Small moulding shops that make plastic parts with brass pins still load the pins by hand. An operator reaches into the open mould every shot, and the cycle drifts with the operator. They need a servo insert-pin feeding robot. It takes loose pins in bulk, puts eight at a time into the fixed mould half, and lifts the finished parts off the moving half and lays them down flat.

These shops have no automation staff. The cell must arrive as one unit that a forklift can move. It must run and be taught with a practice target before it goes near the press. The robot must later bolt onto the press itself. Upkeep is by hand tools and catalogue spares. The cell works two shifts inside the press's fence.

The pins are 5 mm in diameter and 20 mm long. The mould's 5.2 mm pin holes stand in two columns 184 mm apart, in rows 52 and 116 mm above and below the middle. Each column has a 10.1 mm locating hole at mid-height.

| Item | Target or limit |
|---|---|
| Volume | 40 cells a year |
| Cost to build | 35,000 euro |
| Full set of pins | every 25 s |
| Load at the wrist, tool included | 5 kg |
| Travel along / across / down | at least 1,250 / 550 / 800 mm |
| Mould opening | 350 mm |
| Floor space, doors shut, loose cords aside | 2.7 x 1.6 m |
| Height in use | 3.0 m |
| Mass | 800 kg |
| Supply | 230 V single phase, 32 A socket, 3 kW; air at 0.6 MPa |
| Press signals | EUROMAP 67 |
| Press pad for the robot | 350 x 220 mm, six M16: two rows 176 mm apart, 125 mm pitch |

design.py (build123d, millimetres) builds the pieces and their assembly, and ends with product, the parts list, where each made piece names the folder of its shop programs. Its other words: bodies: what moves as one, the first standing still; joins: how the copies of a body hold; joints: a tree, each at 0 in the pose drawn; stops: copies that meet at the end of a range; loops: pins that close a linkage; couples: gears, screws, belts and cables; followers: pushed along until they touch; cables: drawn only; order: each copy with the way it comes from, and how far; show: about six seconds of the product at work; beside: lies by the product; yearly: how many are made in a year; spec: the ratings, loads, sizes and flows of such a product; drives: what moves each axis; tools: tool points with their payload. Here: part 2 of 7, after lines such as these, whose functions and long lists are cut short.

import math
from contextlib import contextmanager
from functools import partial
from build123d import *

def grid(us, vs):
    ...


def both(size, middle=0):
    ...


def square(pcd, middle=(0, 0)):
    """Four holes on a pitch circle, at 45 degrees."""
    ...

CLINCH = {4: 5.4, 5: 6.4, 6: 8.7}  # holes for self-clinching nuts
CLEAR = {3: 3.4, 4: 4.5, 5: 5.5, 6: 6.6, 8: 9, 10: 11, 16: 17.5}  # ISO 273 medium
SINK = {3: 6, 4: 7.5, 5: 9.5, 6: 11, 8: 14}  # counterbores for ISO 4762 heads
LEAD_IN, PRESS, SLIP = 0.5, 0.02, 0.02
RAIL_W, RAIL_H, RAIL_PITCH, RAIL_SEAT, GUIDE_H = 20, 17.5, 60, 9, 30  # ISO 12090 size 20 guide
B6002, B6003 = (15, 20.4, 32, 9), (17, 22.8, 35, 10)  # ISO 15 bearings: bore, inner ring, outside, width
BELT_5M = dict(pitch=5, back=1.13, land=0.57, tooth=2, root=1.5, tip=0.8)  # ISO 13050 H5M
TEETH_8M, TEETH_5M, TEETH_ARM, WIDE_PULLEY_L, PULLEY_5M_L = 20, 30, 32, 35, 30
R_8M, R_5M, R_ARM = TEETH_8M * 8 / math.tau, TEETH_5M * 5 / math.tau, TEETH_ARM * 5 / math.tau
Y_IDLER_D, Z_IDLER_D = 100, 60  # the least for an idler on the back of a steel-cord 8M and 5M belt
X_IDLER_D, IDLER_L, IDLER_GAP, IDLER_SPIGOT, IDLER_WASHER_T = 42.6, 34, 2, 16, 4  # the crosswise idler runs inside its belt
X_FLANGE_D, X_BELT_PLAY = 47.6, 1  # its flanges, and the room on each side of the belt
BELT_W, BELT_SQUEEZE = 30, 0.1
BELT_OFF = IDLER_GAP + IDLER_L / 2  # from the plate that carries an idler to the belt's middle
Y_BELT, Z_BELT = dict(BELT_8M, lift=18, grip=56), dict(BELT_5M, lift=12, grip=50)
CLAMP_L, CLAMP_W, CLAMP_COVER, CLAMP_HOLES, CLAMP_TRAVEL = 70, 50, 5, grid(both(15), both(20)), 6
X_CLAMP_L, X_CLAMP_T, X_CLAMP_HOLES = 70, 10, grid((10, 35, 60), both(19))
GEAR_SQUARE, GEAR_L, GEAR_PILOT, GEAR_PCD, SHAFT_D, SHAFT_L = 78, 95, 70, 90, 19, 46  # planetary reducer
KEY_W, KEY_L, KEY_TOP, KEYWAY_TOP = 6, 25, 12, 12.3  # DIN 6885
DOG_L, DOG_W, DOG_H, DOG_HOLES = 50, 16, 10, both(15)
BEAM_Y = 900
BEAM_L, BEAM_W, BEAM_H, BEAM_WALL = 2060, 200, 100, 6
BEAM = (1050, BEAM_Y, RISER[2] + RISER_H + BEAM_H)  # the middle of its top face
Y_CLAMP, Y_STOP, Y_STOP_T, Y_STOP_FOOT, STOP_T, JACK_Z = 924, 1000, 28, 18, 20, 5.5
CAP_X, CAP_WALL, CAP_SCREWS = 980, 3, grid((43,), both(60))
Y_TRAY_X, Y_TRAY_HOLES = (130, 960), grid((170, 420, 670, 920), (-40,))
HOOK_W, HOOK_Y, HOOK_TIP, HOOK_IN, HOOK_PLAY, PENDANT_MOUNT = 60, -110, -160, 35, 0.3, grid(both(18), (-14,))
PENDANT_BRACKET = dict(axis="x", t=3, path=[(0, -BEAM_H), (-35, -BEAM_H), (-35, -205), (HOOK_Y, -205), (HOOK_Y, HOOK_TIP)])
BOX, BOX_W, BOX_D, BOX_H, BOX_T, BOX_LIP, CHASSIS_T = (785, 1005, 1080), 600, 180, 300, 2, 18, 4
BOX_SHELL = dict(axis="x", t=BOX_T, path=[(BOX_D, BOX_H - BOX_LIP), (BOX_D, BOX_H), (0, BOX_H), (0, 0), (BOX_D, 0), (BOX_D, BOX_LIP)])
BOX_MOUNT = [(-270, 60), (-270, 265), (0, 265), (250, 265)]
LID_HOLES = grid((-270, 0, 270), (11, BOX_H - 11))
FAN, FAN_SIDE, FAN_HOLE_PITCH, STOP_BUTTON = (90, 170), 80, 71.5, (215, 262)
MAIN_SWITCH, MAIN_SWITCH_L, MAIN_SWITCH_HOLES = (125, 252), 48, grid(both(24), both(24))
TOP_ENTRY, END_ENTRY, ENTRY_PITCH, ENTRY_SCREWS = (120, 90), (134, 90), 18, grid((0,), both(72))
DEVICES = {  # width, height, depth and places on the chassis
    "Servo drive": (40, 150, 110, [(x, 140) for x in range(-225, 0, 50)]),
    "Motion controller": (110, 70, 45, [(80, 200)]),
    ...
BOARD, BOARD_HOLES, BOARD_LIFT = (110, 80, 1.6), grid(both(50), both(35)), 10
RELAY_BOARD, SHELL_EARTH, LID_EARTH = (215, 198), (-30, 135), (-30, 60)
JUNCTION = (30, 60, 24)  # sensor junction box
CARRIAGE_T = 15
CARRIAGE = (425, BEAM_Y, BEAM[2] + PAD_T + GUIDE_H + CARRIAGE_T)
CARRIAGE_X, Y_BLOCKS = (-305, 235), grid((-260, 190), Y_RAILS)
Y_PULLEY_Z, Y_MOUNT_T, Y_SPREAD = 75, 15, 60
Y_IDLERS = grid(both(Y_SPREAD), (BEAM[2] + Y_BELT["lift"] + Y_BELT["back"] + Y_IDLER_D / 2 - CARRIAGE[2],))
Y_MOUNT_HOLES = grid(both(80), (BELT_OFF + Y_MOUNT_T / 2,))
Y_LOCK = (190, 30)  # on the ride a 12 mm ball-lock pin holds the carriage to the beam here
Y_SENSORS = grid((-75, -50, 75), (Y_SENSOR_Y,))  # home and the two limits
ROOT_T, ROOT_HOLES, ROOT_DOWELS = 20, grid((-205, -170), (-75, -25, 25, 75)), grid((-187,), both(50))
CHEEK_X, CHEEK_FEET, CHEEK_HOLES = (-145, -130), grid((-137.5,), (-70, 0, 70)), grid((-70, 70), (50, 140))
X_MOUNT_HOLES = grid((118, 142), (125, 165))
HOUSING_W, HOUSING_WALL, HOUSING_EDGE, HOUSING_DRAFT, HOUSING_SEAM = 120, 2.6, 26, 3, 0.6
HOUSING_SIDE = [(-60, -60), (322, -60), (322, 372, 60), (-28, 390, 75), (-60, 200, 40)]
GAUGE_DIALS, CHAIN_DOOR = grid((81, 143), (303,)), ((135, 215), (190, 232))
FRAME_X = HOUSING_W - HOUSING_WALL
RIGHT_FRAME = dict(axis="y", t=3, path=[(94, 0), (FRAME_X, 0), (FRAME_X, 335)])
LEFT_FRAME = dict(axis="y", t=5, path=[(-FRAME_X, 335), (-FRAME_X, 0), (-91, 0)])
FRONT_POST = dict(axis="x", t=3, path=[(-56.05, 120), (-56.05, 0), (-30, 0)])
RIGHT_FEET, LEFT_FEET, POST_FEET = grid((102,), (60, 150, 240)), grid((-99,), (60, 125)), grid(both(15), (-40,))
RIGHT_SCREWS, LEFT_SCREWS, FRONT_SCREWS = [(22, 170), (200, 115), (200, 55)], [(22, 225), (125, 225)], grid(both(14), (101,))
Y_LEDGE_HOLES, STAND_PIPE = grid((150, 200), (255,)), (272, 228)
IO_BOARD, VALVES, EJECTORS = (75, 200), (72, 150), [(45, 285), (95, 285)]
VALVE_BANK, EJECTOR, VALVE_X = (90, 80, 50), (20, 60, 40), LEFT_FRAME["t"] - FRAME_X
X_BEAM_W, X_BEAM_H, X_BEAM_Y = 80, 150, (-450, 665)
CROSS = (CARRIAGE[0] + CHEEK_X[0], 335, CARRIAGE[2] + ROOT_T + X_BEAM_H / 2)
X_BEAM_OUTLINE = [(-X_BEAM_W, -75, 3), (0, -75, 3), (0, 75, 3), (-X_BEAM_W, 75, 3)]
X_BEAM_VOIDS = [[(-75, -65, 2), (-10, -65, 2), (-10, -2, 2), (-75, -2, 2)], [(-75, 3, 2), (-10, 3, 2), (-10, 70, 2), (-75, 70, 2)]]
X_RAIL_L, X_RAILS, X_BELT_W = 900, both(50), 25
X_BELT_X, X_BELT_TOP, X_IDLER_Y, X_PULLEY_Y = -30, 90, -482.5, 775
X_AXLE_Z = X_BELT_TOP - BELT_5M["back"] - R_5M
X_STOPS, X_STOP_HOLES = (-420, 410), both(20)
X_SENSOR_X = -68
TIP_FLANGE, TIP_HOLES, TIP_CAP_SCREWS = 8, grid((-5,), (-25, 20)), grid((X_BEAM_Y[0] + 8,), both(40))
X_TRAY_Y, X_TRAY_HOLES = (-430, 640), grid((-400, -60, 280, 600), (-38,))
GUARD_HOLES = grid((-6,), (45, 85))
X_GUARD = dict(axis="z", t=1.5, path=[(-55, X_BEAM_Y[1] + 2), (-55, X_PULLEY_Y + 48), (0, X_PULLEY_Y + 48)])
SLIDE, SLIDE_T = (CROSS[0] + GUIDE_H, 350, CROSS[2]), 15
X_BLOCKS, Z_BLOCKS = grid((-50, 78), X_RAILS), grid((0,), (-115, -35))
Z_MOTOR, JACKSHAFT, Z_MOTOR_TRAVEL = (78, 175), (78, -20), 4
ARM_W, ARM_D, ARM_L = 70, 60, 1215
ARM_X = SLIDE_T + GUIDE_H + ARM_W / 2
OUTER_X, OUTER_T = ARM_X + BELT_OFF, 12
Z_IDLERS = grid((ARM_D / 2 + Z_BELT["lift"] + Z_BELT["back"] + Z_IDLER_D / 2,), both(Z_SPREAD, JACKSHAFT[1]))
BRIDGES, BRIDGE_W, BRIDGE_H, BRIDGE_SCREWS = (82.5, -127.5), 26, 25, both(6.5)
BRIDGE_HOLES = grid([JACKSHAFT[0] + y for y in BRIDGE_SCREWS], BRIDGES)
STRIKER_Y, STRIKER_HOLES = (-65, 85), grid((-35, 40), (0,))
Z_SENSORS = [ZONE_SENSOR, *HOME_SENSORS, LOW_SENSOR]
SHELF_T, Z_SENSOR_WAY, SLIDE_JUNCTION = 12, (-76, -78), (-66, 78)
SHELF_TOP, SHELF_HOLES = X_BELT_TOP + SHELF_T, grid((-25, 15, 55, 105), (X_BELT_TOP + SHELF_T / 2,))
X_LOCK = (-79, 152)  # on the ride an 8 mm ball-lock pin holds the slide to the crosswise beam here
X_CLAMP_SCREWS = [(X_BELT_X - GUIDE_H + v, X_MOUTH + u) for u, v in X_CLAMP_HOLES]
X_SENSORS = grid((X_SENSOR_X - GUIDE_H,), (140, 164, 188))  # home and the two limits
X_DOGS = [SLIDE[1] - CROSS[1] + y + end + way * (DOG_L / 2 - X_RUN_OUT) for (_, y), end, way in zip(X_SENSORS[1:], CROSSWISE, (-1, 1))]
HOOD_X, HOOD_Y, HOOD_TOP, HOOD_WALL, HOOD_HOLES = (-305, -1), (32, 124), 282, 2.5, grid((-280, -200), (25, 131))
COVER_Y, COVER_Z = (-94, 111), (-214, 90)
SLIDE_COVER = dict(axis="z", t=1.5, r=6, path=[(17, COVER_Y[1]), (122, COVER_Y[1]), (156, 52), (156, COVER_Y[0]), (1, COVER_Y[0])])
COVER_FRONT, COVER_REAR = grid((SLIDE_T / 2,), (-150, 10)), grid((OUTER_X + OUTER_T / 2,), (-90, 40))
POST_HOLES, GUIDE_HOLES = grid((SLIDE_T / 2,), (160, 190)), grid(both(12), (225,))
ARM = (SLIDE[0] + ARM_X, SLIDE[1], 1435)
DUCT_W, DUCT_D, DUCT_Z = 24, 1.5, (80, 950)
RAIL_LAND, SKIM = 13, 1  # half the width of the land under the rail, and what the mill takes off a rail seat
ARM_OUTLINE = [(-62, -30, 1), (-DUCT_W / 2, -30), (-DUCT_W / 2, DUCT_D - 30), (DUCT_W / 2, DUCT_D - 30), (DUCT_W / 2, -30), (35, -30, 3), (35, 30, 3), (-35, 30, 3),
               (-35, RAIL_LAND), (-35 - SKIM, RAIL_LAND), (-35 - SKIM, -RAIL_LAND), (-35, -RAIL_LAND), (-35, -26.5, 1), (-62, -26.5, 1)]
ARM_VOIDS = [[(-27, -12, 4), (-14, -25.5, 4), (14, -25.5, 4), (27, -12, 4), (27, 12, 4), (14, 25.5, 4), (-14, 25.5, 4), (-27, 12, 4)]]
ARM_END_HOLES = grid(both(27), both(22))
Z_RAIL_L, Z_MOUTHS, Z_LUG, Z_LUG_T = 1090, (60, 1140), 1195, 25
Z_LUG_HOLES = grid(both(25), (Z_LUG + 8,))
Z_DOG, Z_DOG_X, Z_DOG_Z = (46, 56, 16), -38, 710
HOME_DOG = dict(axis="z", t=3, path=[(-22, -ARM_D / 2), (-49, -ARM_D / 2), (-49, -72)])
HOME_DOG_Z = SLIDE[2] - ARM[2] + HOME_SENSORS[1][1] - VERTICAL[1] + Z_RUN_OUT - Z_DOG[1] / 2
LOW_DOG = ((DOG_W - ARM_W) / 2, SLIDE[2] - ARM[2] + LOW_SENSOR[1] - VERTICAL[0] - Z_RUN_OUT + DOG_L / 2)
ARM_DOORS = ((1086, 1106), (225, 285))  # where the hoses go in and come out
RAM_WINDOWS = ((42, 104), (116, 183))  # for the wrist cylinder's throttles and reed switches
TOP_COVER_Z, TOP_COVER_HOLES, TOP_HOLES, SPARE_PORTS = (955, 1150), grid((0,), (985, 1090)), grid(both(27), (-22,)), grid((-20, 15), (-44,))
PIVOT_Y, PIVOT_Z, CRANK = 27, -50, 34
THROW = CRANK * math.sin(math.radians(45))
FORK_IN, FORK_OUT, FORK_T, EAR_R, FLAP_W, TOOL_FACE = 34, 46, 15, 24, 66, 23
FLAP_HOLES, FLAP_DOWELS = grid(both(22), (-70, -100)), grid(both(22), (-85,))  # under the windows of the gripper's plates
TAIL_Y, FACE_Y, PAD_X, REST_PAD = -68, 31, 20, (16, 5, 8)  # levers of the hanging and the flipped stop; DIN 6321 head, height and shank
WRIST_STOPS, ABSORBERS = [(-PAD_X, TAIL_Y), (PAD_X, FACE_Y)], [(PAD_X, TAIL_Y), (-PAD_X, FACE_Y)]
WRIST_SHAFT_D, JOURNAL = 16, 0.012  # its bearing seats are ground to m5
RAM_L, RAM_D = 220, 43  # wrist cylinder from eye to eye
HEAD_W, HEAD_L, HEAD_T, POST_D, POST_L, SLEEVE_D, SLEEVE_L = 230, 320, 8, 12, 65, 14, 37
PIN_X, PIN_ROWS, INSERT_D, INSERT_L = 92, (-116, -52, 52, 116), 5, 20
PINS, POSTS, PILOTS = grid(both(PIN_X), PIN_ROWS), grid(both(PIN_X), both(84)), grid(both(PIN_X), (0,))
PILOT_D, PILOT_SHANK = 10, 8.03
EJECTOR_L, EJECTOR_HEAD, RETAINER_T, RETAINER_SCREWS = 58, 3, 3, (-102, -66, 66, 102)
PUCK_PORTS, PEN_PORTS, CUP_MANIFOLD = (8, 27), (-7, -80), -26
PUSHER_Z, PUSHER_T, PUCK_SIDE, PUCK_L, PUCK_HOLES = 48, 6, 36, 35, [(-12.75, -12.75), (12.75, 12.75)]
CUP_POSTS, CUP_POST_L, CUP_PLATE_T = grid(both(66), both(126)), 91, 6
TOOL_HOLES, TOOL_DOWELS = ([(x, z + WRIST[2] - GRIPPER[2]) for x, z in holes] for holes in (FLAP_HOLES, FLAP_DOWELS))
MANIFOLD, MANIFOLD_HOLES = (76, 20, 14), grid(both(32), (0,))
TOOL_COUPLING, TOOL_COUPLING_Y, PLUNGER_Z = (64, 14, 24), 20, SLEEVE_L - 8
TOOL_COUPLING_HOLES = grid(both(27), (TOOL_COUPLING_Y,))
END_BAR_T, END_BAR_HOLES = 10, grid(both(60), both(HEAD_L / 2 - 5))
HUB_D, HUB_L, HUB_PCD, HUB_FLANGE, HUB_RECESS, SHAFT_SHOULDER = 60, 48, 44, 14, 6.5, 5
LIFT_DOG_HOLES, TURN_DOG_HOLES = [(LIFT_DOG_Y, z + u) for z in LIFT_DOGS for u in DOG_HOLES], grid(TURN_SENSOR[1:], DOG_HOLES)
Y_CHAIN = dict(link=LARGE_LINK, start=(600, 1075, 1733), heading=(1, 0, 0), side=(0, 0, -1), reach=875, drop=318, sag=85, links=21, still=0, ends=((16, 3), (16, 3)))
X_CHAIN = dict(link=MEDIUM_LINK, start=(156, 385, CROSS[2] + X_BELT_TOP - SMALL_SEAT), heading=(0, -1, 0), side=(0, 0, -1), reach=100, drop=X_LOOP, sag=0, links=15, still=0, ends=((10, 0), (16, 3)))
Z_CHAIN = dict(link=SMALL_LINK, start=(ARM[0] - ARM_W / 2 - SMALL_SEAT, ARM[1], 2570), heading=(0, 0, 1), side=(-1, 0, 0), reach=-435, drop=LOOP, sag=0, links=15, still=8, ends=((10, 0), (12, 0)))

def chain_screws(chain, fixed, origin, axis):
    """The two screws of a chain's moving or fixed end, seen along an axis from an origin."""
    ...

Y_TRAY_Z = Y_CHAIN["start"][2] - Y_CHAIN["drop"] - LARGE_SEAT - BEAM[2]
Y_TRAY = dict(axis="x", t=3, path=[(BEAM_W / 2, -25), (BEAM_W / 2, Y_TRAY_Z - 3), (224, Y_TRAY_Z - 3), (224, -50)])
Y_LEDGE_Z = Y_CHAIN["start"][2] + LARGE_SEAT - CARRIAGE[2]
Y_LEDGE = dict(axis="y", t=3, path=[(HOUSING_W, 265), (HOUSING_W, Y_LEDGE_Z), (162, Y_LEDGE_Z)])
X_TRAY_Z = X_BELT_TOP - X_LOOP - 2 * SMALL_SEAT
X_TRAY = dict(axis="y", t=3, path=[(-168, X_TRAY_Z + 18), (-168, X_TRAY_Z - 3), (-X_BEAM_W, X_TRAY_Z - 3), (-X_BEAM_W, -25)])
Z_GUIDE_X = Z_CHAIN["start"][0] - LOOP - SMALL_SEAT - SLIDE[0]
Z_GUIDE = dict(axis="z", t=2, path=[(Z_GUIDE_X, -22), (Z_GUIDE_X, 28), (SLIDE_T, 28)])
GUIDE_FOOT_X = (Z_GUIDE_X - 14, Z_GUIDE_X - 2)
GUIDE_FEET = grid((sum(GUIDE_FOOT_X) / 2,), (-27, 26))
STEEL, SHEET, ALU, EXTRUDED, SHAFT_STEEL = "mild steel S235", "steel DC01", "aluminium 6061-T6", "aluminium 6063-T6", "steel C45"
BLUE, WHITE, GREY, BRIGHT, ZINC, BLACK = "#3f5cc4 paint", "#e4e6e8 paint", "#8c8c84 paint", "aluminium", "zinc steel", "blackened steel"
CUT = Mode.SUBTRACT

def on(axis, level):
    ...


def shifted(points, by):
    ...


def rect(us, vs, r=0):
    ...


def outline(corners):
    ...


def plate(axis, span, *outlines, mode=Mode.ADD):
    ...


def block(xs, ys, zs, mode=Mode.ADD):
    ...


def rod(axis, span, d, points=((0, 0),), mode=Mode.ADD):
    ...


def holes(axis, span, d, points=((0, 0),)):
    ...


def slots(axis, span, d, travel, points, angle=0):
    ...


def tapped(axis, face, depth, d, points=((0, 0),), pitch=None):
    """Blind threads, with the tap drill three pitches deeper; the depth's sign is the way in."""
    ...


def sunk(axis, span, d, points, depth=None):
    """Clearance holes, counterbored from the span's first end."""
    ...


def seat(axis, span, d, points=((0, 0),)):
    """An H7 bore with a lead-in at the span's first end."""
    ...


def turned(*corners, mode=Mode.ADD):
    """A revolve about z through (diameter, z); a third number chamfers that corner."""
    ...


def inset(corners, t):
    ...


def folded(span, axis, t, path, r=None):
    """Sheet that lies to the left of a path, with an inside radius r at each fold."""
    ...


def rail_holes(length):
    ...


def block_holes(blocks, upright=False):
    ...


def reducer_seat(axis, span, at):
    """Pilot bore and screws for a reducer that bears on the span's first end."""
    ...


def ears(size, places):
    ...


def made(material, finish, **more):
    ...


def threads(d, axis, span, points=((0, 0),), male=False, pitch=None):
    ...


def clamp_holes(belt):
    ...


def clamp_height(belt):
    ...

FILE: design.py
def grooves(belt, length, top):
    """Gaps for a belt's teeth across a clamp, from its mouth at x = 0."""
    middles = [belt["pitch"] * (k + 0.5) for k in range(length // belt["pitch"])]
    plate("y", both(CLAMP_W), *[rect(both(belt["root"], x), (top - belt["tooth"] - 0.1, top + 3)) for x in middles], mode=CUT)


def toothed_clamp(belt, length, sliding):
    """The cover seats on the lands beside the belt; a sliding clamp hangs on its tensioning screw."""
    top, through = belt["lift"] - belt["land"], (0, clamp_height(belt))
    with BuildPart() as p:
        block((0, length), both(CLAMP_W / 2), through)
        block((0, length), both(BELT_W / 2 + 0.1), (top, through[1]), CUT)
        grooves(belt, belt["grip"], top)
        if sliding:
            slots("z", through, CLEAR[5], CLAMP_TRAVEL, clamp_holes(belt))
            tapped("x", length, -16, 5, [(0, JACK_Z)])
        else:
            holes("z", through, CLEAR[5], clamp_holes(belt))
    return p.part


@made(ALU, BRIGHT)
def make_belt_clamp():
    return toothed_clamp(Y_BELT, CLAMP_L, True)


@made(ALU, BRIGHT)
def make_arm_belt_clamp():
    return toothed_clamp(Z_BELT, Z_BELT["grip"], True)


@made(ALU, BRIGHT)
def make_arm_belt_anchor():  # carries the arm's weight
    return toothed_clamp(Z_BELT, Z_BELT["grip"], False)


@made(STEEL, ZINC)
def make_clamp_cover():
    with BuildPart() as p:
        plate("z", (0, CLAMP_COVER), rect(both(Z_BELT["grip"] / 2), both(CLAMP_W / 2 + 3), 3))
        holes("z", (0, CLAMP_COVER), CLEAR[5], CLAMP_HOLES)
    return p.part


@made(STEEL, ZINC)
def make_limit_dog():
    with BuildPart() as p:
        block(both(DOG_L / 2), both(DOG_W / 2), (0, DOG_H))
        sunk("z", (DOG_H, 0), 4, grid(DOG_HOLES, (0,)))
    return p.part


@made(SHEET, WHITE)
def make_traverse_tray():
    with BuildPart() as p:
        folded(Y_TRAY_X, **Y_TRAY)
        holes("y", both(5, BEAM_W / 2), CLEAR[5], Y_TRAY_HOLES)
        holes("z", both(5, Y_TRAY_Z), CLEAR[5], chain_screws(Y_CHAIN, True, BEAM, "z"))
    return p.part


@made(SHEET, "black paint")
def make_pendant_bracket():  # the pendant hangs on its tongue, and lifts off
    with BuildPart() as p:
        folded(both(HOOK_W / 2), **PENDANT_BRACKET)
        holes("z", both(5, -BEAM_H), CLEAR[5], PENDANT_MOUNT)
    return p.part


# ======== Control box
def entry_window(at, rows):
    return rect(both(rows * ENTRY_PITCH / 2, at[0]), both(63, at[1]), 4)


@made(SHEET, WHITE)
def make_box_shell():
    with BuildPart() as p:
        folded(both(BOX_W / 2 - BOX_T), **BOX_SHELL)
        holes("y", both(5), CLEAR[8], BOX_MOUNT)
        holes("y", both(5, BOX_D), CLINCH[4], LID_HOLES)
        plate("z", both(5, BOX_H), entry_window(TOP_ENTRY, 1), mode=CUT)
        holes("z", both(5, BOX_H), CLINCH[4], shifted(ENTRY_SCREWS, TOP_ENTRY))
        holes("z", both(5), CLINCH[4], [SHELL_EARTH])
    return p.part


@made(SHEET, WHITE)
def make_box_fan_end():
    with BuildPart() as p:
        plate("x", (0, BOX_T), rect((0, BOX_D), (0, BOX_H), 5))
        slots("x", (0, BOX_T), 6, 52, grid(FAN[:1], range(FAN[1] - 30, FAN[1] + 31, 10)))
        holes("x", (0, BOX_T), CLINCH[4], grid(both(FAN_HOLE_PITCH / 2, FAN[0]), both(FAN_HOLE_PITCH / 2, FAN[1])))
        holes("x", (0, BOX_T), 13, [MAIN_SWITCH])
        holes("x", (0, BOX_T), CLEAR[4], shifted(MAIN_SWITCH_HOLES, MAIN_SWITCH))
    return p.part


@made(SHEET, WHITE)
def make_box_cable_end():
    with BuildPart() as p:
        plate("x", (0, BOX_T), rect((0, BOX_D), (0, BOX_H), 5))
        plate("x", (0, BOX_T), entry_window(END_ENTRY, 2), mode=CUT)
        holes("x", (0, BOX_T), CLINCH[4], shifted(ENTRY_SCREWS, END_ENTRY))
    return p.part


@made(SHEET, WHITE)
def make_box_lid():
    with BuildPart() as p:
        plate("y", (0, BOX_T), rect(both(BOX_W / 2), (0, BOX_H), 5))
        holes("y", (0, BOX_T), CLEAR[4], LID_HOLES)
        holes("y", (0, BOX_T), 22.3, [STOP_BUTTON])  # IEC 60947-5-1
        holes("y", (0, BOX_T), CLINCH[4], [LID_EARTH])
        slots("y", (0, BOX_T), 5, 110, grid((215,), range(160, 221, 10)))  # air outlet
    return p.part


@made(SHEET, ZINC)
def make_chassis():
    with BuildPart() as p:
        plate("y", (0, CHASSIS_T), rect(both(BOX_W / 2 - 15), (BOX_LIP + 2, BOX_H - BOX_LIP - 2), 4))
        holes("y", (0, CHASSIS_T), CLEAR[8], BOX_MOUNT)
        holes("y", (0, CHASSIS_T), 4, [hole for size in DEVICES.values() for hole in ears(size, size[3])])
        holes("y", (0, CHASSIS_T), 3, shifted(BOARD_HOLES, RELAY_BOARD))
    return p.part


def circuit_board():
    with BuildPart() as p:
        block(both(BOARD[0] / 2), both(BOARD[1] / 2), (0, BOARD[2]))
        holes("z", (0, BOARD[2]), 3.2, BOARD_HOLES)
    return p.part


@made("FR4", "green plastic")
def make_relay_board():  # dry contacts to the moulding machine
    return circuit_board()


@made("FR4", "green plastic")
def make_signal_board():  # switch inputs and valve outputs on the carriage
    return circuit_board()


# ======== Traverse carriage
@made(ALU, BRIGHT, threads=threads(12, "z", (0, -CARRIAGE_T), Y_SENSORS))
def make_carriage_plate():
    (left, right), half, through = CARRIAGE_X, BEAM_W / 2, (0, -CARRIAGE_T)
    nose = 18  # the ends go into the beam caps as the buffers give
    with BuildPart() as p:
        plate("z", through, [(left, nose - half, 6), (left + nose, -half, 6), (right - nose, -half, 6), (right, nose - half, 6), (right, half - nose, 6), (right - nose, half, 6),
                             (HOUSING_W, half, 12), (HOUSING_W, 322, 26), (-HOUSING_W, 322, 26), (-HOUSING_W, half, 8), (left + nose, half, 6), (left, half - nose, 6)])
        plate("z", through, rect(both(Y_SPREAD + Y_IDLER_D / 2 + 3), (-BELT_OFF - 1, BELT_OFF), 4), mode=CUT)  # the idlers reach down to the belt
        sunk("z", through, 5, block_holes(Y_BLOCKS), 8)
        holes("z", through, CLEAR[10], ROOT_HOLES)
        seat("z", through, 8 - PRESS, ROOT_DOWELS)
        holes("z", through, CLEAR[8], CHEEK_FEET + Y_MOUNT_HOLES)
        holes("z", through, 12, Y_SENSORS)
        holes("z", through, 12.1, [Y_LOCK])
        holes("z", through, 5, RIGHT_FEET + LEFT_FEET + POST_FEET)
    return p.part


@made(ALU, BRIGHT)
def make_traverse_motor_mount():
    span, top = (BELT_OFF + Y_MOUNT_T, BELT_OFF), Y_PULLEY_Z + 46
    with BuildPart() as p:
        plate("y", span, [(90, 0), (90, 30, 8), (45, top, 8), (-45, top, 8), (-90, 30, 8), (-90, 0)])
        reducer_seat("y", span, (0, Y_PULLEY_Z))
        seat("y", span[::-1], IDLER_SPIGOT, Y_IDLERS)
        tapped("z", 0, 18, 8, Y_MOUNT_HOLES)
    return p.part


def idler_wheel(d, edge):
    outside, width, shoulder = B6003[2] - PRESS, B6003[3], 31
    with BuildPart() as p:
        turned((outside, 0, LEAD_IN), (d, 0, edge), (d, IDLER_L, edge), (outside, IDLER_L, LEAD_IN), (outside, IDLER_L - width), (shoulder, IDLER_L - width), (shoulder, width), (outside, width))
    return p.part


@made(SHAFT_STEEL, BLACK)
def make_idler():  # its flanges keep the long belt in its track
    low, high = both(X_BELT_W / 2 + X_BELT_PLAY, IDLER_L / 2)
    with BuildPart() as p:
        add(idler_wheel(X_FLANGE_D, LEAD_IN))
        turned((X_IDLER_D, low), (X_FLANGE_D, low), (X_FLANGE_D, high), (X_IDLER_D, high), mode=CUT)
    return p.part


@made(ALU, BRIGHT)
def make_traverse_idler():
    return idler_wheel(Y_IDLER_D, 1)


@made(ALU, BRIGHT)
def make_vertical_idler():  # its edges clear the pulley's flanges
    return idler_wheel(Z_IDLER_D, 2)


@made("alloy steel 42CrMo4", BLACK)
def make_idler_pin():  # the spigot takes the belt's moment in a reamed bore; a screw from behind only keeps it there
    end, d, spigot = IDLER_GAP + IDLER_L, B6003[0], IDLER_SPIGOT - 0.02
    with BuildPart() as p:
        turned((0, -11), (spigot, -11, LEAD_IN), (spigot, 0), (22, 0), (22, IDLER_GAP), (d, IDLER_GAP), (d, end), (16.2, end), (16.2, end + 1.1), (d, end + 1.1), (d, end + 8, LEAD_IN), (0, end + 8))  # DIN 471 groove
        plate("z", (end + 3, end + 8), *[rect(both(10), (way * 6.5, way * 10)) for way in (-1, 1)], mode=CUT)  # spanner flats
        tapped("z", -11, 19, 8)
    return p.part


@made(ALU, BRIGHT)
def make_root_spacer():
    with BuildPart() as p:
        plate("z", (0, ROOT_T), rect((CHEEK_X[0] - X_BEAM_W, CHEEK_X[0]), both(BEAM_W / 2 - 5), 3))
        holes("z", (0, ROOT_T), CLEAR[10], ROOT_HOLES)
        seat("z", (ROOT_T, 0), 8, ROOT_DOWELS)
    return p.part


@made(ALU, BRIGHT)
def make_root_cheek():
    with BuildPart() as p:
        plate("x", CHEEK_X, [(-95, 0), (95, 0), (160, 100, 10), (160, 180, 5), (-95, 180, 5)])
        holes("x", CHEEK_X, CLEAR[8], CHEEK_HOLES)
        slots("x", CHEEK_X, CLEAR[8], 8, X_MOUNT_HOLES)  # the motor plate slides here to tension the belt
        tapped("z", 0, 18, 8, CHEEK_FEET)
    return p.part


def housing_body(wall, side):
    """One half of the housing, or the room in it, from the seam outward."""
    depth = HOUSING_W - wall
    with BuildPart(mode=Mode.PRIVATE) as half:
        loft([on("x", side * x) * outline(inset(HOUSING_SIDE, wall + x * math.tan(math.radians(HOUSING_DRAFT)))) for x in (0, depth)], ruled=True)
        fillet(half.faces().sort_by(Axis.X)[-(side > 0)].edges().filter_by(lambda edge: edge.center().Z > 0), HOUSING_EDGE - 1.3 * wall)  # the sheet thins over this edge
        if side > 0:  # a raised pod round the dials, a rib that runs down from it, and a panel at the rear
            for corners, rise in ((rect((45, 180), (270, 336), 32), 6), (rect((55, 112), (-40, 285), 10), 3), (rect((240, 286), (-40, 172), 10), 3)):
                loft([on("x", x) * outline(inset(corners, 0.6 * wall + x - depth)) for x in (depth - 1, depth + rise)], ruled=True)
    return half.part


def housing_half(side):
    add(housing_body(0, side))
    add(housing_body(HOUSING_WALL, side), mode=CUT)
    block(both(200), both(400), (-100, HOUSING_SEAM), CUT)
    block(both(HOUSING_SEAM / 2), both(400), both(400), CUT)
    holes("y", (-70, -40), CLEAR[4], FRONT_SCREWS)


@made("ABS", WHITE)
def make_right_housing():
    with BuildPart() as p:
        housing_half(1)
        plate("x", both(15, HOUSING_W), rect(*CHAIN_DOOR, 6), mode=CUT)
        holes("x", both(15, HOUSING_W), 36, GAUGE_DIALS)
        holes("x", both(15, HOUSING_W), CLEAR[4], RIGHT_SCREWS)
        holes("x", both(15, HOUSING_W), CLEAR[5], Y_LEDGE_HOLES)
        holes("x", both(15, HOUSING_W), 18, [STAND_PIPE])
    return p.part


@made("ABS", WHITE)
def make_left_housing():
    y, z = CROSS[1] + X_PULLEY_Y - BEAM_Y, CROSS[2] + X_AXLE_Z - CARRIAGE[2]
    with BuildPart() as p:
        housing_half(-1)
        plate("x", both(15, -HOUSING_W), rect(both(46, y), (-20, round(z) + 44), 10), mode=CUT)  # drops over the crosswise reducer
        holes("x", both(15, -HOUSING_W), CLEAR[4], LEFT_SCREWS)
    return p.part


@made(SHEET, ZINC)
def make_right_frame():
    wall = both(5, FRAME_X)
    with BuildPart() as p:
        folded((10, 285), **RIGHT_FRAME)
        block(both(HOUSING_W), (0, BELT_OFF + 1), (0, 24), CUT)  # clears the idler
        plate("x", wall, rect(*CHAIN_DOOR, 6), mode=CUT)
        holes("x", wall, 12.5, GAUGE_DIALS + [STAND_PIPE])
        holes("x", wall, CLINCH[4], RIGHT_SCREWS)
        holes("x", wall, CLINCH[5], Y_LEDGE_HOLES)
        holes("x", wall, 3, shifted([hole[::-1] for hole in BOARD_HOLES], IO_BOARD))
        holes("z", both(5), CLEAR[5], RIGHT_FEET)
    return p.part


@made(SHEET, ZINC)
def make_left_frame():
    with BuildPart() as p:
        folded((10, 140), **LEFT_FRAME)
        block(both(HOUSING_W), (0, BELT_OFF + 1), (0, 24), CUT)  # clears the idler
        holes("x", both(5, -FRAME_X), 4, LEFT_SCREWS + ears(VALVE_BANK, [VALVES]) + ears(EJECTOR, EJECTORS))
        holes("z", both(5), CLEAR[5], LEFT_FEET)
    return p.part


@made(SHEET, ZINC)
def make_front_post():
    with BuildPart() as p:
        folded(both(25), **FRONT_POST)
        holes("y", (-70, -40), CLINCH[4], FRONT_SCREWS)
        holes("z", both(5), CLEAR[5], POST_FEET)
    return p.part


@made(SHEET, "black paint")
def make_chain_ledge():
    with BuildPart() as p:
        folded(CHAIN_DOOR[0], **Y_LEDGE)
        holes("x", both(5, HOUSING_W), CLEAR[5], Y_LEDGE_HOLES)
        holes("z", both(5, Y_LEDGE_Z), CLEAR[5], chain_screws(Y_CHAIN, False, CARRIAGE, "z"))
    return p.part


# ======== Crosswise beam
ROOT = Vector(CARRIAGE) - Vector(CROSS)


@made(EXTRUDED, WHITE)
def make_crosswise_beam():
    face, back, floor = (-12, 0), both(7, -X_BEAM_W), (-X_BEAM_H / 2, 12 - X_BEAM_H / 2)
    with BuildPart() as p:
        plate("y", X_BEAM_Y, X_BEAM_OUTLINE)
        plate("y", X_BEAM_Y, *X_BEAM_VOIDS, mode=CUT)
        holes("x", face, 5, grid(rail_holes(X_RAIL_L), X_RAILS))
        holes("x", face, 6, grid((X_STOPS[0] - STOP_T / 2, X_STOPS[1] + STOP_T / 2), X_STOP_HOLES))
        holes("x", face, 8, shifted(CHEEK_HOLES, (ROOT.Y, ROOT.Z)))
        holes("z", floor, 10, shifted(ROOT_HOLES, (ROOT.X, ROOT.Y)))
        seat("z", floor, 8, shifted(ROOT_DOWELS, (ROOT.X, ROOT.Y)))
        holes("z", both(7, X_BEAM_H / 2), 4, [(X_SENSOR_X, y + u) for y in X_DOGS for u in DOG_HOLES])
        holes("z", both(7, X_BEAM_H / 2), 8.1, shifted([X_LOCK], (GUIDE_H, SLIDE[1] - CROSS[1])))
        holes("x", back, 5, X_TRAY_HOLES)
        holes("x", back, 4, TIP_CAP_SCREWS)
        tapped("y", X_BEAM_Y[0], 14, 5, TIP_HOLES)
    return p.part


@made(ALU, BRIGHT)
def make_crosswise_motor_plate():
    with BuildPart() as p:
        plate("x", (0, -12), rect((X_BEAM_Y[1] + 6, X_PULLEY_Y + 48), both(48, round(X_AXLE_Z)), 4))
        reducer_seat("x", (0, -12), (X_PULLEY_Y, X_AXLE_Z))
        holes("x", (0, -12), 8, shifted(X_MOUNT_HOLES, (ROOT.Y, ROOT.Z)))
        tapped("y", X_PULLEY_Y + 48, -8, 4, GUARD_HOLES)
    return p.part


@made(SHEET, WHITE)
def make_pulley_guard():
    with BuildPart() as p:
        folded(both(48, round(X_AXLE_Z)), **X_GUARD)
        holes("y", both(5, X_PULLEY_Y + 48), CLEAR[4], GUARD_HOLES)
    return p.part


@made(ALU, BRIGHT)
def make_tip_bracket():
    end, span = X_BEAM_Y[0], (X_BELT_X + BELT_OFF, X_BELT_X + BELT_OFF + 12)
    flange = (end - TIP_FLANGE, end)
    with BuildPart() as p:
        plate("y", flange, [(2 - X_BEAM_W, -4, 6), (-14, -35, 4), (span[1], -35), (span[1], 80), (2 - X_BEAM_W, 80, 6)])  # bears on the beam's end all round the belt's pull
        block(span, (end - 49, end), (30, 80))
        slots("y", flange, 14, X_BELT_W - 4, [(X_BELT_X, round(X_AXLE_Z - R_5M))])
        seat("x", span, IDLER_SPIGOT, [(X_IDLER_Y, X_AXLE_Z)])
        holes("y", flange, CLEAR[5], TIP_HOLES)
    return p.part


@made("PA12", WHITE)
def make_tip_cap():
    end = X_BEAM_Y[0]
    with BuildPart() as p:
        for wall, mode in ((0, Mode.ADD), (CAP_WALL, CUT)):
            with BuildPart(mode=mode) as nose:
                plate("x", (-100, 13 - wall), inset([(end - 64, -82, 62), (end + 40, -82), (end + 40, 94), (end - 64, 94, 33)], wall))
                fillet([edge for edge in nose.faces().sort_by(Axis.X)[-1].edges() if edge.center().Y < end + 30], 10 - wall)
                plate("z", both(100), inset([(-X_BEAM_W - 5, end - 16, 20), (-56, end - 63, 14), (20, end - 63), (20, end + 50), (-X_BEAM_W - 5, end + 50)], wall), mode=Mode.INTERSECT)
        block(both(100), (end + 16, end + 50), both(100), CUT)
        block((-1, 20), (end - 1, end + 50), both(100), CUT)  # clears the rails
        rod("x", (-X_BEAM_W - 3, -X_BEAM_W), 12, TIP_CAP_SCREWS)
        holes("x", both(8, -X_BEAM_W), CLEAR[4], TIP_CAP_SCREWS)
    return p.part


@made(STEEL, BLACK)
def make_crosswise_stop():
    with BuildPart() as p:
        block((0, 28), both(STOP_T / 2), both(27.5))
        sunk("x", (28, 0), 6, grid((0,), X_STOP_HOLES))
        holes("y", both(STOP_T), 8, [(GUIDE_H / 2, 0)])
    return p.part


@made(SHEET, WHITE)
def make_crosswise_tray():
    with BuildPart() as p:
        folded(X_TRAY_Y, **X_TRAY)
        holes("x", both(5, -X_BEAM_W), CLEAR[5], X_TRAY_HOLES)
        holes("z", both(5, X_TRAY_Z), CLEAR[4], chain_screws(X_CHAIN, True, CROSS, "z"))
    return p.part

# ======== Crosswise slide, with the vertical drive
@made(ALU, BRIGHT, threads=threads(12, "x", (0, SLIDE_T), Z_SENSORS))
def make_slide_plate():
    back, front = (0, SLIDE_T), (SLIDE_T, 0)
    with BuildPart() as p:
        plate("x", back, [(COVER_Y[0], -180, 5), (105, -180, 5), (126, -75, 20), (126, 222, 8), (30, 222, 8), (30, SHELF_TOP + 4, 8), (-40, SHELF_TOP + 4, 8), (COVER_Y[0], 76, 8)])
        sunk("x", front, 5, block_holes(X_BLOCKS), 8)
        sunk("x", back, 5, block_holes(Z_BLOCKS, True), 8)
        slots("x", back, GEAR_PILOT + 0.4, Z_MOTOR_TRAVEL, [Z_MOTOR], 90)  # the reducer slides here to tension the transfer belt
        slots("x", back, CLEAR[6], Z_MOTOR_TRAVEL, square(GEAR_PCD, Z_MOTOR), 90)
        slots("x", (SLIDE_T, SLIDE_T - 6.5), SINK[6], Z_MOTOR_TRAVEL, square(GEAR_PCD, Z_MOTOR), 90)
        holes("x", back, 27, [JACKSHAFT])
        seat("x", (SLIDE_T, SLIDE_T - B6002[3]), B6002[2] - PRESS, [JACKSHAFT])
        sunk("x", back, 6, BRIDGE_HOLES)
        sunk("x", front, 6, STRIKER_HOLES + SHELF_HOLES)
        holes("x", back, 12, Z_SENSORS)
        holes("x", back, 15, [Z_SENSOR_WAY])  # for their leads
        tapped("y", COVER_Y[0], 9, 4, COVER_FRONT)
        tapped("y", 30, 9, 5, POST_HOLES)
    return p.part


@made(ALU, BRIGHT)
def make_striker():
    with BuildPart() as p:
        block((-25, 0), STRIKER_Y, both(10))
        tapped("x", 0, -14, 6, STRIKER_HOLES)
    return p.part


@made(ALU, BRIGHT, threads=threads(12, "z", (SHELF_TOP, X_BELT_TOP), X_SENSORS))
def make_slide_shelf():
    span = (X_BELT_TOP, SHELF_TOP)
    with BuildPart() as p:
        plate("z", span, [(0, -48), (0, 204), (-114, 204, 6), (-114, 138, 10), (HOOD_X[0], 138, 8), (HOOD_X[0], 18, 8), (-114, 18, 10), (-114, -48, 6)])
        plate("z", span, rect((-250, -120), (84, 116), 10), mode=CUT)  # leads rise to the motor
        holes("z", span, CLEAR[5], X_CLAMP_SCREWS)
        holes("z", span, 12, X_SENSORS)
        sunk("z", span, 5, GUIDE_FEET)
        holes("z", span, 4, HOOD_HOLES + chain_screws(X_CHAIN, False, SLIDE, "z") + ears(JUNCTION, [SLIDE_JUNCTION]))
        holes("z", span, 8.1, [X_LOCK])
        tapped("x", 0, -14, 6, SHELF_HOLES)
    return p.part


@made(ALU, BRIGHT)
def make_crosswise_clamp():
    with BuildPart() as p:
        block((0, X_CLAMP_L), both(CLAMP_W / 2), (-X_CLAMP_T, 0))
        plate("z", (-BELT_5M["tooth"] - 0.1, 0), *[rect((0, X_CLAMP_L), (way * 13, way * CLAMP_W)) for way in (-1, 1)], mode=CUT)
        grooves(BELT_5M, X_CLAMP_L, 0)
        holes("z", (-X_CLAMP_T, 0), 5, X_CLAMP_HOLES)
    return p.part


@made(ALU, BRIGHT)
def make_bridge():
    with BuildPart() as p:
        block((SLIDE_T, OUTER_X), both(BRIDGE_W / 2), both(BRIDGE_H / 2))
        for face, depth in ((SLIDE_T, 14), (OUTER_X, -12)):
            tapped("x", face, depth, 6, grid(BRIDGE_SCREWS, (0,)))
        holes("z", both(BRIDGE_H), 8, [(ARM_X - 5, 0)])
    return p.part


@made(ALU, BRIGHT)
def make_outer_plate():
    span = (OUTER_X, OUTER_X + OUTER_T)
    with BuildPart() as p:
        plate("x", span, rect((54, COVER_Y[1]), (BRIDGES[1] - BRIDGE_H / 2, BRIDGES[0] + BRIDGE_H / 2), 4))
        holes("x", span, 27, [JACKSHAFT])
        seat("x", (OUTER_X, OUTER_X + B6002[3]), B6002[2] - PRESS, [JACKSHAFT])
        seat("x", span, IDLER_SPIGOT, Z_IDLERS)
        sunk("x", span[::-1], 6, BRIDGE_HOLES)
        tapped("y", COVER_Y[1], -9, 4, COVER_REAR)
    return p.part


JACK_L = OUTER_X - SLIDE_T
JACK_KEYS = (2 + PULLEY_5M_L / 2, ARM_X - SLIDE_T)


@made(SHAFT_STEEL, BLACK)
def make_jackshaft():
    bore, width = B6002[0], B6002[3]
    collar = (JACK_KEYS[0] + PULLEY_5M_L / 2, JACK_KEYS[1] - WIDE_PULLEY_L / 2)
    d = SHAFT_D - 0.02
    with BuildPart() as p:
        turned((0, -width), (bore, -width, LEAD_IN), (bore, 0), (d, 0, LEAD_IN), (d, collar[0]), (24, collar[0]), (24, collar[1]), (d, collar[1]), (d, JACK_L, LEAD_IN), (bore, JACK_L), (bore, JACK_L + width, LEAD_IN), (0, JACK_L + width))
        slots("x", (KEY_TOP - KEY_W, KEY_TOP), KEY_W, KEY_L - KEY_W, grid((0,), JACK_KEYS), 90)
    return p.part


@made("PA12", WHITE)
def make_motor_hood():
    with BuildPart() as p:
        plate("z", (SHELF_TOP, SHELF_TOP + 3), rect((-292, -188), (19, 137), 6))
        for wall, mode in ((0, Mode.ADD), (HOOD_WALL, CUT)):
            with BuildPart(mode=mode) as hood:
                plate("y", (HOOD_Y[0] + wall, HOOD_Y[1] - wall), inset([(HOOD_X[0], 60), (40, 60), (40, HOOD_TOP), (HOOD_X[0], HOOD_TOP, 110)], wall))
                fillet([edge for face in hood.faces().filter_by(Axis.Y) for edge in face.edges() if edge.center().X < 30 and edge.center().Z > 70], 10 - wall)
        block((HOOD_X[1], 50), both(200), (0, 300), CUT)
        block(both(400), both(200), (0, SHELF_TOP), CUT)
        plate("y", HOOD_Y, rect((-165, -96), (SHELF_TOP - 10, SHELF_TOP + 26), 5), mode=CUT)  # hoses and leads pass here
        holes("z", both(5, SHELF_TOP), CLEAR[4], HOOD_HOLES)
    return p.part


@made(SHEET, WHITE)
def make_slide_cover():
    with BuildPart() as p:
        folded(COVER_Z, **SLIDE_COVER)
        plate("y", both(5, COVER_Y[0]), [(0, COVER_Z[0] + 40), (1, COVER_Z[0] + 40), (1, COVER_Z[0], 36), (41, COVER_Z[0]), (41, COVER_Z[0] - 1), (0, COVER_Z[0] - 1)], mode=CUT)
        holes("y", both(5, COVER_Y[0]), CLEAR[4], COVER_FRONT)
        holes("y", both(5, COVER_Y[1]), CLEAR[4], COVER_REAR)
    return p.part


@made(SHEET, "#c9c3b8 paint")
def make_chain_guide():
    with BuildPart() as p:
        folded((148, 930), **Z_GUIDE)
        holes("y", (25, 35), CLEAR[5], POST_HOLES)
        holes("x", both(5, Z_GUIDE_X), CLEAR[4], chain_screws(Z_CHAIN, True, SLIDE, "x"))
        holes("x", both(5, Z_GUIDE_X), CLEAR[5], GUIDE_HOLES)
    return p.part


@made(ALU, BRIGHT)
def make_guide_foot():  # stays the chain guide on the shelf, and bridges the hoses
    with BuildPart() as p:
        plate("x", GUIDE_FOOT_X, [(-33, SHELF_TOP), (-21, SHELF_TOP), (-21, 134, 8), (21, 134, 8), (21, SHELF_TOP), (31, SHELF_TOP), (31, 235, 4), (-22, 235, 4), (-33, 140, 20)])
        holes("x", GUIDE_FOOT_X, 4, chain_screws(Z_CHAIN, True, SLIDE, "x"))
        holes("x", GUIDE_FOOT_X, 5, GUIDE_HOLES)
        tapped("z", SHELF_TOP, 12, 5, GUIDE_FEET)
    return p.part


# ======== Vertical arm and wrist
RAM_PIVOT = (PIVOT_Y - THROW, PIVOT_Z + THROW + RAM_L)
Z_CLAMP_SCREWS = [(v, z + way * u) for z, way in zip(Z_MOUTHS, (-1, 1)) for u, v in clamp_holes(Z_BELT)]
Z_DOG_HOLES = grid((8,), DOG_HOLES)
ARM_DOG_HOLES, HOME_DOG_HOLES = (shifted(Z_DOG_HOLES, (Z_DOG_X, z)) for z in (Z_DOG_Z, HOME_DOG_Z))
LOW_DOG_HOLES = shifted(grid((0,), DOG_HOLES), LOW_DOG)
RAIL_BED = [(-RAIL_LAND, 0), (RAIL_W / 2, 0), (RAIL_W / 2, Z_RAIL_L - 10), (RAIL_LAND, Z_RAIL_L - 10), (RAIL_LAND, ARM_L), (-RAIL_LAND, ARM_L)]  # leaves a shoulder for the rail


@made(EXTRUDED, WHITE)
def make_vertical_arm():
    with BuildPart() as p:
        plate("z", (0, ARM_L), ARM_OUTLINE)
        plate("z", (0, ARM_L), *ARM_VOIDS, mode=CUT)
        plate("x", (-ARM_W / 2 - SKIM, -ARM_W / 2), RAIL_BED, mode=CUT)
        holes("x", (-ARM_W, 0), 5, [(0, Z_RAIL_L / 2 + z) for z in rail_holes(Z_RAIL_L)])
        plate("x", (-ARM_W / 2, 0), rect(both(20), ARM_DOORS[0], 6), mode=CUT)
        plate("x", (0, ARM_W), rect(both(20), ARM_DOORS[1], 6), *[rect(both(14), span, 6) for span in RAM_WINDOWS], mode=CUT)
        seat("x", (ARM_W / 2, -ARM_W / 2), 8 - PRESS, [RAM_PIVOT])
        holes("x", (0, ARM_W), 4, TOP_COVER_HOLES)
        holes("x", (-ARM_W / 2, 0), 4, chain_screws(Z_CHAIN, False, ARM, "x"))
        holes("y", (10, ARM_D), 5, Z_CLAMP_SCREWS)
        tapped("y", ARM_D / 2, -14, 8, Z_LUG_HOLES)
        tapped("y", ARM_D / 2, -9, 4, LOW_DOG_HOLES)
        tapped("y", -ARM_D / 2, 10, 4, ARM_DOG_HOLES + HOME_DOG_HOLES)
        tapped("z", 0, 13, 6, ARM_END_HOLES)
        tapped("z", ARM_L, -13, 6, TOP_HOLES)
    return p.part


DUCT_STRIP = [(-DUCT_W / 2, -1), (DUCT_W / 2, -1), (DUCT_W / 2, DUCT_D), (DUCT_W / 2 - 1.5, DUCT_D), (DUCT_W / 2 - 1.5, 0.5), (1.5 - DUCT_W / 2, 0.5), (1.5 - DUCT_W / 2, DUCT_D), (-DUCT_W / 2, DUCT_D)]


@made("PVC", "#0c0c1c plastic")
def make_arm_strip():
    with BuildPart() as p:
        plate("z", DUCT_Z, DUCT_STRIP)
    return p.part


@made(STEEL, "#8a7f58 paint")
def make_arm_dog():
    with BuildPart() as p:
        block(both(Z_DOG[0] / 2), (-Z_DOG[2], 0), both(Z_DOG[1] / 2))
        sunk("y", (-Z_DOG[2], 0), 4, Z_DOG_HOLES)
    return p.part


@made(SHEET, ZINC)
def make_home_dog():  # its vane stands out beyond the arm dog's lane
    with BuildPart() as p:
        folded(both(Z_DOG[1] / 2, HOME_DOG_Z), **HOME_DOG)
        holes("y", both(5, -ARM_D / 2), CLEAR[4], HOME_DOG_HOLES)
    return p.part


@made(ALU, WHITE)
def make_arm_lug():  # lower stop and belt tensioner
    half = [(ARM_W / 2, 0, 0), (ARM_W / 2, 18, 2), (12, 18, 6), (12, 60, 4)]
    with BuildPart() as p:
        plate("z", (0, Z_LUG_T), half + [(-x, y, r) for x, y, r in half[::-1]])
        holes("z", (0, Z_LUG_T), CLEAR[5], [(0, JACK_Z)])
        holes("y", (0, 18), CLEAR[8], shifted(Z_LUG_HOLES, (0, -Z_LUG)))
    return p.part


@made("PA12", WHITE)
def make_top_cover():
    low, high = TOP_COVER_Z
    with BuildPart() as p:
        for wall, mode in ((0, Mode.ADD), (HOOD_WALL, CUT)):
            with BuildPart(mode=mode) as hood:
                plate("x", (-50, 44 - wall), inset([(-52, low), (40, low), (40, high - 14), (20, high), (-52, high)], wall))
                fillet(hood.edges(), 6 - wall)
        block((-60, -28), both(60), (low, high), CUT)
        block((-60, ARM_W / 2 + 0.5), (-ARM_D / 2 - 1.5, 60), (low, high), CUT)
        rod("x", (ARM_W / 2, 42), 12, TOP_COVER_HOLES)
        holes("x", (0, 50), CLEAR[4], TOP_COVER_HOLES)
        slots("x", (38, 50), 4, 26, [(-29, 1072)])  # vent
    return p.part


@made(ALU, WHITE)
def make_top_bracket():
    with BuildPart() as p:
        plate("z", (0, 5), rect(both(ARM_W / 2), (-56, ARM_D / 2), 3))
        holes("z", (0, 5), CLEAR[6], TOP_HOLES)
        holes("z", (0, 5), 12, SPARE_PORTS)
    return p.part


@made(ALU, BRIGHT, threads=threads(10, "z", (-PIVOT_Z - FORK_T, -PIVOT_Z), ABSORBERS, pitch=1))
def make_wrist_fork():
    top, under, front = -PIVOT_Z, -PIVOT_Z - FORK_T, TAIL_Y - 12
    with BuildPart() as p:
        plate("z", (under, top), [(-FORK_OUT, front, 4), (FORK_OUT, front, 4), (FORK_OUT, 30, 4), (12, 63, 4), (-20, 63, 4), (-FORK_OUT, 30, 4)])
        for side in (-1, 1):
            plate("x", (side * FORK_IN, side * FORK_OUT), [(-CRANK, under), (-CRANK, -EAR_R, CRANK - 1), (EAR_R, -EAR_R, EAR_R - 1), (EAR_R, under)])
            holes("x", (side * FORK_IN, side * FORK_OUT), 27)
            holes("x", (side * FORK_IN, side * FORK_OUT), 8.5, [(-THROW, THROW)])  # the crank pin goes in through here
            seat("x", (side * FORK_OUT, side * (FORK_OUT - B6002[3])), B6002[2] - PRESS)
        slots("z", (under, top), 22, 12, [(0, -THROW - 2)], 90)  # the piston rod swings in here
        sunk("z", (under, top), 6, shifted(ARM_END_HOLES, (0, -PIVOT_Y)))
        holes("z", (under, top), 8, WRIST_STOPS)
        holes("z", (under, top), 10, ABSORBERS)
    return p.part


TAIL_PADS, FACE_PADS = grid(both(PAD_X), (TAIL_Y,)), grid(both(PAD_X), (-FACE_Y,))


@made(ALU, BRIGHT)
def make_wrist_flap():
    wide, ear, tail = both(FLAP_W / 2), THROW + 8, TAIL_Y - 10
    with BuildPart() as p:
        plate("x", wide, [(TOOL_FACE, -108), (TOOL_FACE, 16, 16), (-8, 16, 9), (-18, ear, 7), (-ear, ear, 8), (-ear - 9, TOOL_FACE, 9),
                          (tail, TOOL_FACE, 1), (tail, 11, 3), (-ear, 6, 12), (-14, -18, 14), (11, -26, 12), (11, -108)])
        slots("z", (13, 40), 14, 70, [(0, 0)], 90)  # for the rod's eye
        seat("x", wide[::-1], WRIST_SHAFT_D)
        seat("x", wide[::-1], 8 - PRESS, [(-THROW, THROW)])
        holes("y", (0, TOOL_FACE), 6, FLAP_HOLES + grid(both(20), (0,)))
        seat("y", (TOOL_FACE, 0), 6 - PRESS, FLAP_DOWELS)
        seat("y", (TOOL_FACE, 0), REST_PAD[2] - PRESS, FACE_PADS)
        seat("z", (TOOL_FACE, 0), REST_PAD[2] - PRESS, TAIL_PADS)
    return p.part


@made(SHAFT_STEEL, BLACK)
def make_wrist_shaft():
    body, d, shoulder = WRIST_SHAFT_D - 0.02, B6002[0] + JOURNAL, FORK_OUT - B6002[3]
    half = [(body, shoulder), (14.3, shoulder), (14.3, shoulder + 1.1), (d, shoulder + 1.1)]  # relief for the grinding wheel
    half += [(d, FORK_OUT), (14.3, FORK_OUT), (14.3, FORK_OUT + 1.1), (d, FORK_OUT + 1.1), (d, FORK_OUT + 3.5, LEAD_IN), (0, FORK_OUT + 3.5)]  # DIN 471 grooves
    with BuildPart() as p:
        turned(*[(c[0], -c[1], *c[2:]) for c in half[::-1]], *half)
        block(both(8), (WRIST_SHAFT_D / 2 - 1, d), both(26), CUT)  # flat for the set screws
    return p.part


# ======== Gripper and fixture
def head_plate(notch):
    """A plate of an insert head; the gripper's are notched to swing past the arm."""
    w, h = HEAD_W / 2, HEAD_L / 2
    plate("z", (0, HEAD_T), [(-w, -h, 4), (w, -h, 4), (w, h, 4), *([(54, h, 4), (54, h - 32, 8), (-54, h - 32, 8), (-54, h, 4)] if notch else []), (-w, h, 4)])


@made(ALU, BRIGHT)
def make_gripper_base():
    with BuildPart() as p:
        head_plate(True)
        plate("z", (0, HEAD_T), rect(both(76), (-110, -28), 10), rect(both(50), (-148, -122), 8), *[rect((way * 38, way * 78), (-16, 110), 10) for way in (-1, 1)], mode=CUT)
        holes("z", (0, HEAD_T), CLEAR[6], POSTS + CUP_POSTS + TOOL_HOLES)
        seat("z", (0, HEAD_T), 6 + SLIP, TOOL_DOWELS)  # a slip fit on the wrist's dowels
        holes("z", (0, HEAD_T), 4, TOOL_COUPLING_HOLES)
        holes("z", (0, HEAD_T), 5, PUCK_HOLES)
    return p.part


@made(ALU, BRIGHT)
def make_gripper_face():
    with BuildPart() as p:
        head_plate(True)
        plate("z", (0, HEAD_T), rect(both(74), (-142, -16), 10), rect(both(74), (16, 112), 10), mode=CUT)
        holes("z", (0, HEAD_T), CLEAR[6], POSTS)
        holes("z", (0, HEAD_T), 10, PINS)
        seat("z", (HEAD_T, 0), 8, PILOTS)
        holes("z", (0, HEAD_T), 4, MANIFOLD_HOLES)
    return p.part


@made(ALU, BRIGHT)
def make_pusher_plate():
    with BuildPart() as p:
        plate("z", (0, PUSHER_T), rect(both(106), both(126), 6))
        plate("z", (0, PUSHER_T), *[rect(both(76), (way * 18, way * 110), 10) for way in (-1, 1)], mode=CUT)
        seat("z", (0, PUSHER_T), 16, POSTS)
        holes("z", (0, PUSHER_T), CLEAR[4], PINS)
        holes("z", (0, EJECTOR_HEAD + 0.1), 8.5, PINS)  # the ejector pins float, and find their sleeves
        holes("z", (0, PUSHER_T), 4, grid(both(PIN_X), RETAINER_SCREWS))
        holes("z", (0, PUSHER_T), CLEAR[5])
    return p.part


@made(ALU, BRIGHT)
def make_pin_retainer():  # takes the thrust of four ejector pins' heads
    with BuildPart() as p:
        plate("z", (-RETAINER_T, 0), rect(both(13), both(124), 4))
        holes("z", (-RETAINER_T, 0), 17, [(0, y) for x, y in POSTS if x > 0])
        holes("z", (-RETAINER_T, 0), CLEAR[4], grid((0,), RETAINER_SCREWS))
    return p.part


@made(ALU, BRIGHT)
def make_cup_plate():
    through = (0, CUP_PLATE_T)
    with BuildPart() as p:
        plate("z", through, [(-110, -155, 6), (110, -155, 6), (110, 130, 12), (0, 156, 150), (-110, 130, 12)])
        plate("z", through, rect(both(52), (-16, 104), 8), *[rect((way * 22, way * 52), (-100, -36), 8) for way in (-1, 1)], mode=CUT)
        slots("z", through, 20, 44, grid(both(PIN_X - 6), (0,)), 90)
        slots("z", through, 20, 14, grid(both(PIN_X - 6), both(84)), 90)
        holes("z", through, 8, PINS)
        holes("z", through, CLEAR[6], CUP_POSTS)
        holes("z", through, 4, shifted(MANIFOLD_HOLES, (0, CUP_MANIFOLD)))
    return p.part


def post(length, d):
    with BuildPart() as p:
        turned((0, 0), (d, 0, LEAD_IN), (d, length, LEAD_IN), (0, length))
        tapped("z", 0, 14, 6)
        tapped("z", length, -14, 6)
    return p.part


@made("stainless steel 303", "stainless steel")
def make_guide_post():
    return post(POST_L, POST_D - 0.06)


@made(ALU, BRIGHT)
def make_cup_post():
    return post(CUP_POST_L, POST_D)


def sleeve(play):
    """Takes one insert at its mouth; the ejector pin runs in its tail."""
    turned((4.1, -HEAD_T), (10, -HEAD_T, 1), (10, -2.5), (7.8, -2.5), (7.8, 0), (SLEEVE_D, 0), (SLEEVE_D, SLEEVE_L, 1.5), (INSERT_D + play, SLEEVE_L, LEAD_IN), (INSERT_D + play, 2), (4.1, 2))
    plate("y", both(10), *[rect((way * 6, way * 9), (3, 13)) for way in (-1, 1)], mode=CUT)  # spanner flats


@made("brass C360", "brass", threads=threads(10, "z", (-2.5, -HEAD_T), male=True))
def make_pickup_rod():
    with BuildPart() as p:
        sleeve(0.1)
        holes("x", (0, 10), 3, [(0, 8)])  # suction port
    return p.part


@made("brass C360", "brass", threads=threads(10, "z", (-2.5, -HEAD_T), male=True))
def make_nest():
    with BuildPart() as p:
        sleeve(0.5)  # loose, so that the insert can follow the pickup rod
        holes("x", (0, 10), 3, [(0, PLUNGER_Z)])  # for the ball plunger that keeps it in
    return p.part


@made("stainless steel 303", "stainless steel", threads=threads(10, "z", (-2.5, -HEAD_T), male=True))
def make_pilot_bush():  # the gripper's pilot pins take up the fixture's backlash here
    bore = PILOT_D + 0.2
    with BuildPart() as p:
        turned((0, -HEAD_T), (10, -HEAD_T, 1), (10, -2.5), (7.8, -2.5), (7.8, 0), (SLEEVE_D, 0), (SLEEVE_D, SLEEVE_L, LEAD_IN), (bore, SLEEVE_L, LEAD_IN), (bore, 21), (0, 21))
        plate("y", both(10), *[rect((way * 6, way * 9), (3, 13)) for way in (-1, 1)], mode=CUT)  # spanner flats
    return p.part


@made("tool steel O1", "ground steel")
def make_pilot_pin():  # centres the gripper on fixture and mould
    with BuildPart() as p:
        turned((0, -HEAD_T), (PILOT_SHANK, -HEAD_T, LEAD_IN), (PILOT_SHANK, 0), (PILOT_D, 0), (PILOT_D, 44), (7, 50), (0, 50))
    return p.part


@made(ALU, BRIGHT, threads=threads(8, "z", (-2, -8), male=True))
def make_cup_stem():
    with BuildPart() as p:
        turned((2.5, -18), (3.8, -18), (4.8, -15), (4.8, -14), (4, -14), (4, -8), (8, -8, 0.8), (8, -2), (6.2, -2), (6.2, 0), (12, 0), (12, 16, LEAD_IN), (6, 16), (6, 19), (7.2, 19), (7.2, 22, 1), (2.5, 22))  # barbs hold a 6 x 4 hose and the cup
        plate("y", both(10), *[rect((way * 5, way * 9), (3, 13)) for way in (-1, 1)], mode=CUT)  # spanner flats
    return p.part


@made(ALU, BRIGHT)
def make_fixture_face():
    with BuildPart() as p:
        head_plate(False)
        plate("z", (0, HEAD_T), *[rect(both(56), (way * 16, way * 122), 8) for way in (-1, 1)], mode=CUT)
        holes("z", (0, HEAD_T), CLEAR[6], POSTS)
        holes("z", (0, HEAD_T), CLEAR[5], END_BAR_HOLES)
        holes("z", (0, HEAD_T), 10, PINS + PILOTS)
    return p.part


@made(ALU, BRIGHT)
def make_fixture_base():
    with BuildPart() as p:
        head_plate(False)
        plate("z", (0, HEAD_T), *[rect(both(40), (way * 55, way * 115), 8) for way in (-1, 1)], mode=CUT)
        holes("z", (0, HEAD_T), CLEAR[6], POSTS)
        holes("z", (0, HEAD_T), CLEAR[5], END_BAR_HOLES)
        sunk("z", (HEAD_T, 0), 5, HUB_HOLES, 5)
        seat("z", (0, HEAD_T), 5, square(HUB_PCD)[1:3])  # the hub's dowels
        holes("z", (0, HEAD_T), 4, TURN_DOG_HOLES)
        holes("z", (0, HEAD_T), 5, PUCK_HOLES)
    return p.part


@made(ALU, BRIGHT)
def make_fixture_end_bar():
    with BuildPart() as p:
        block(both(HEAD_W / 2 - 4), both(END_BAR_T / 2), (0, POST_L))
        for face, depth in ((0, 11), (POST_L, -11)):
            tapped("z", face, depth, 5, [(x, 0) for x, y in END_BAR_HOLES if y > 0])
    return p.part


HUB_HOLES = [(HUB_PCD / 2, 0), (-HUB_PCD / 2, 0), (0, HUB_PCD / 2), (0, -HUB_PCD / 2)]
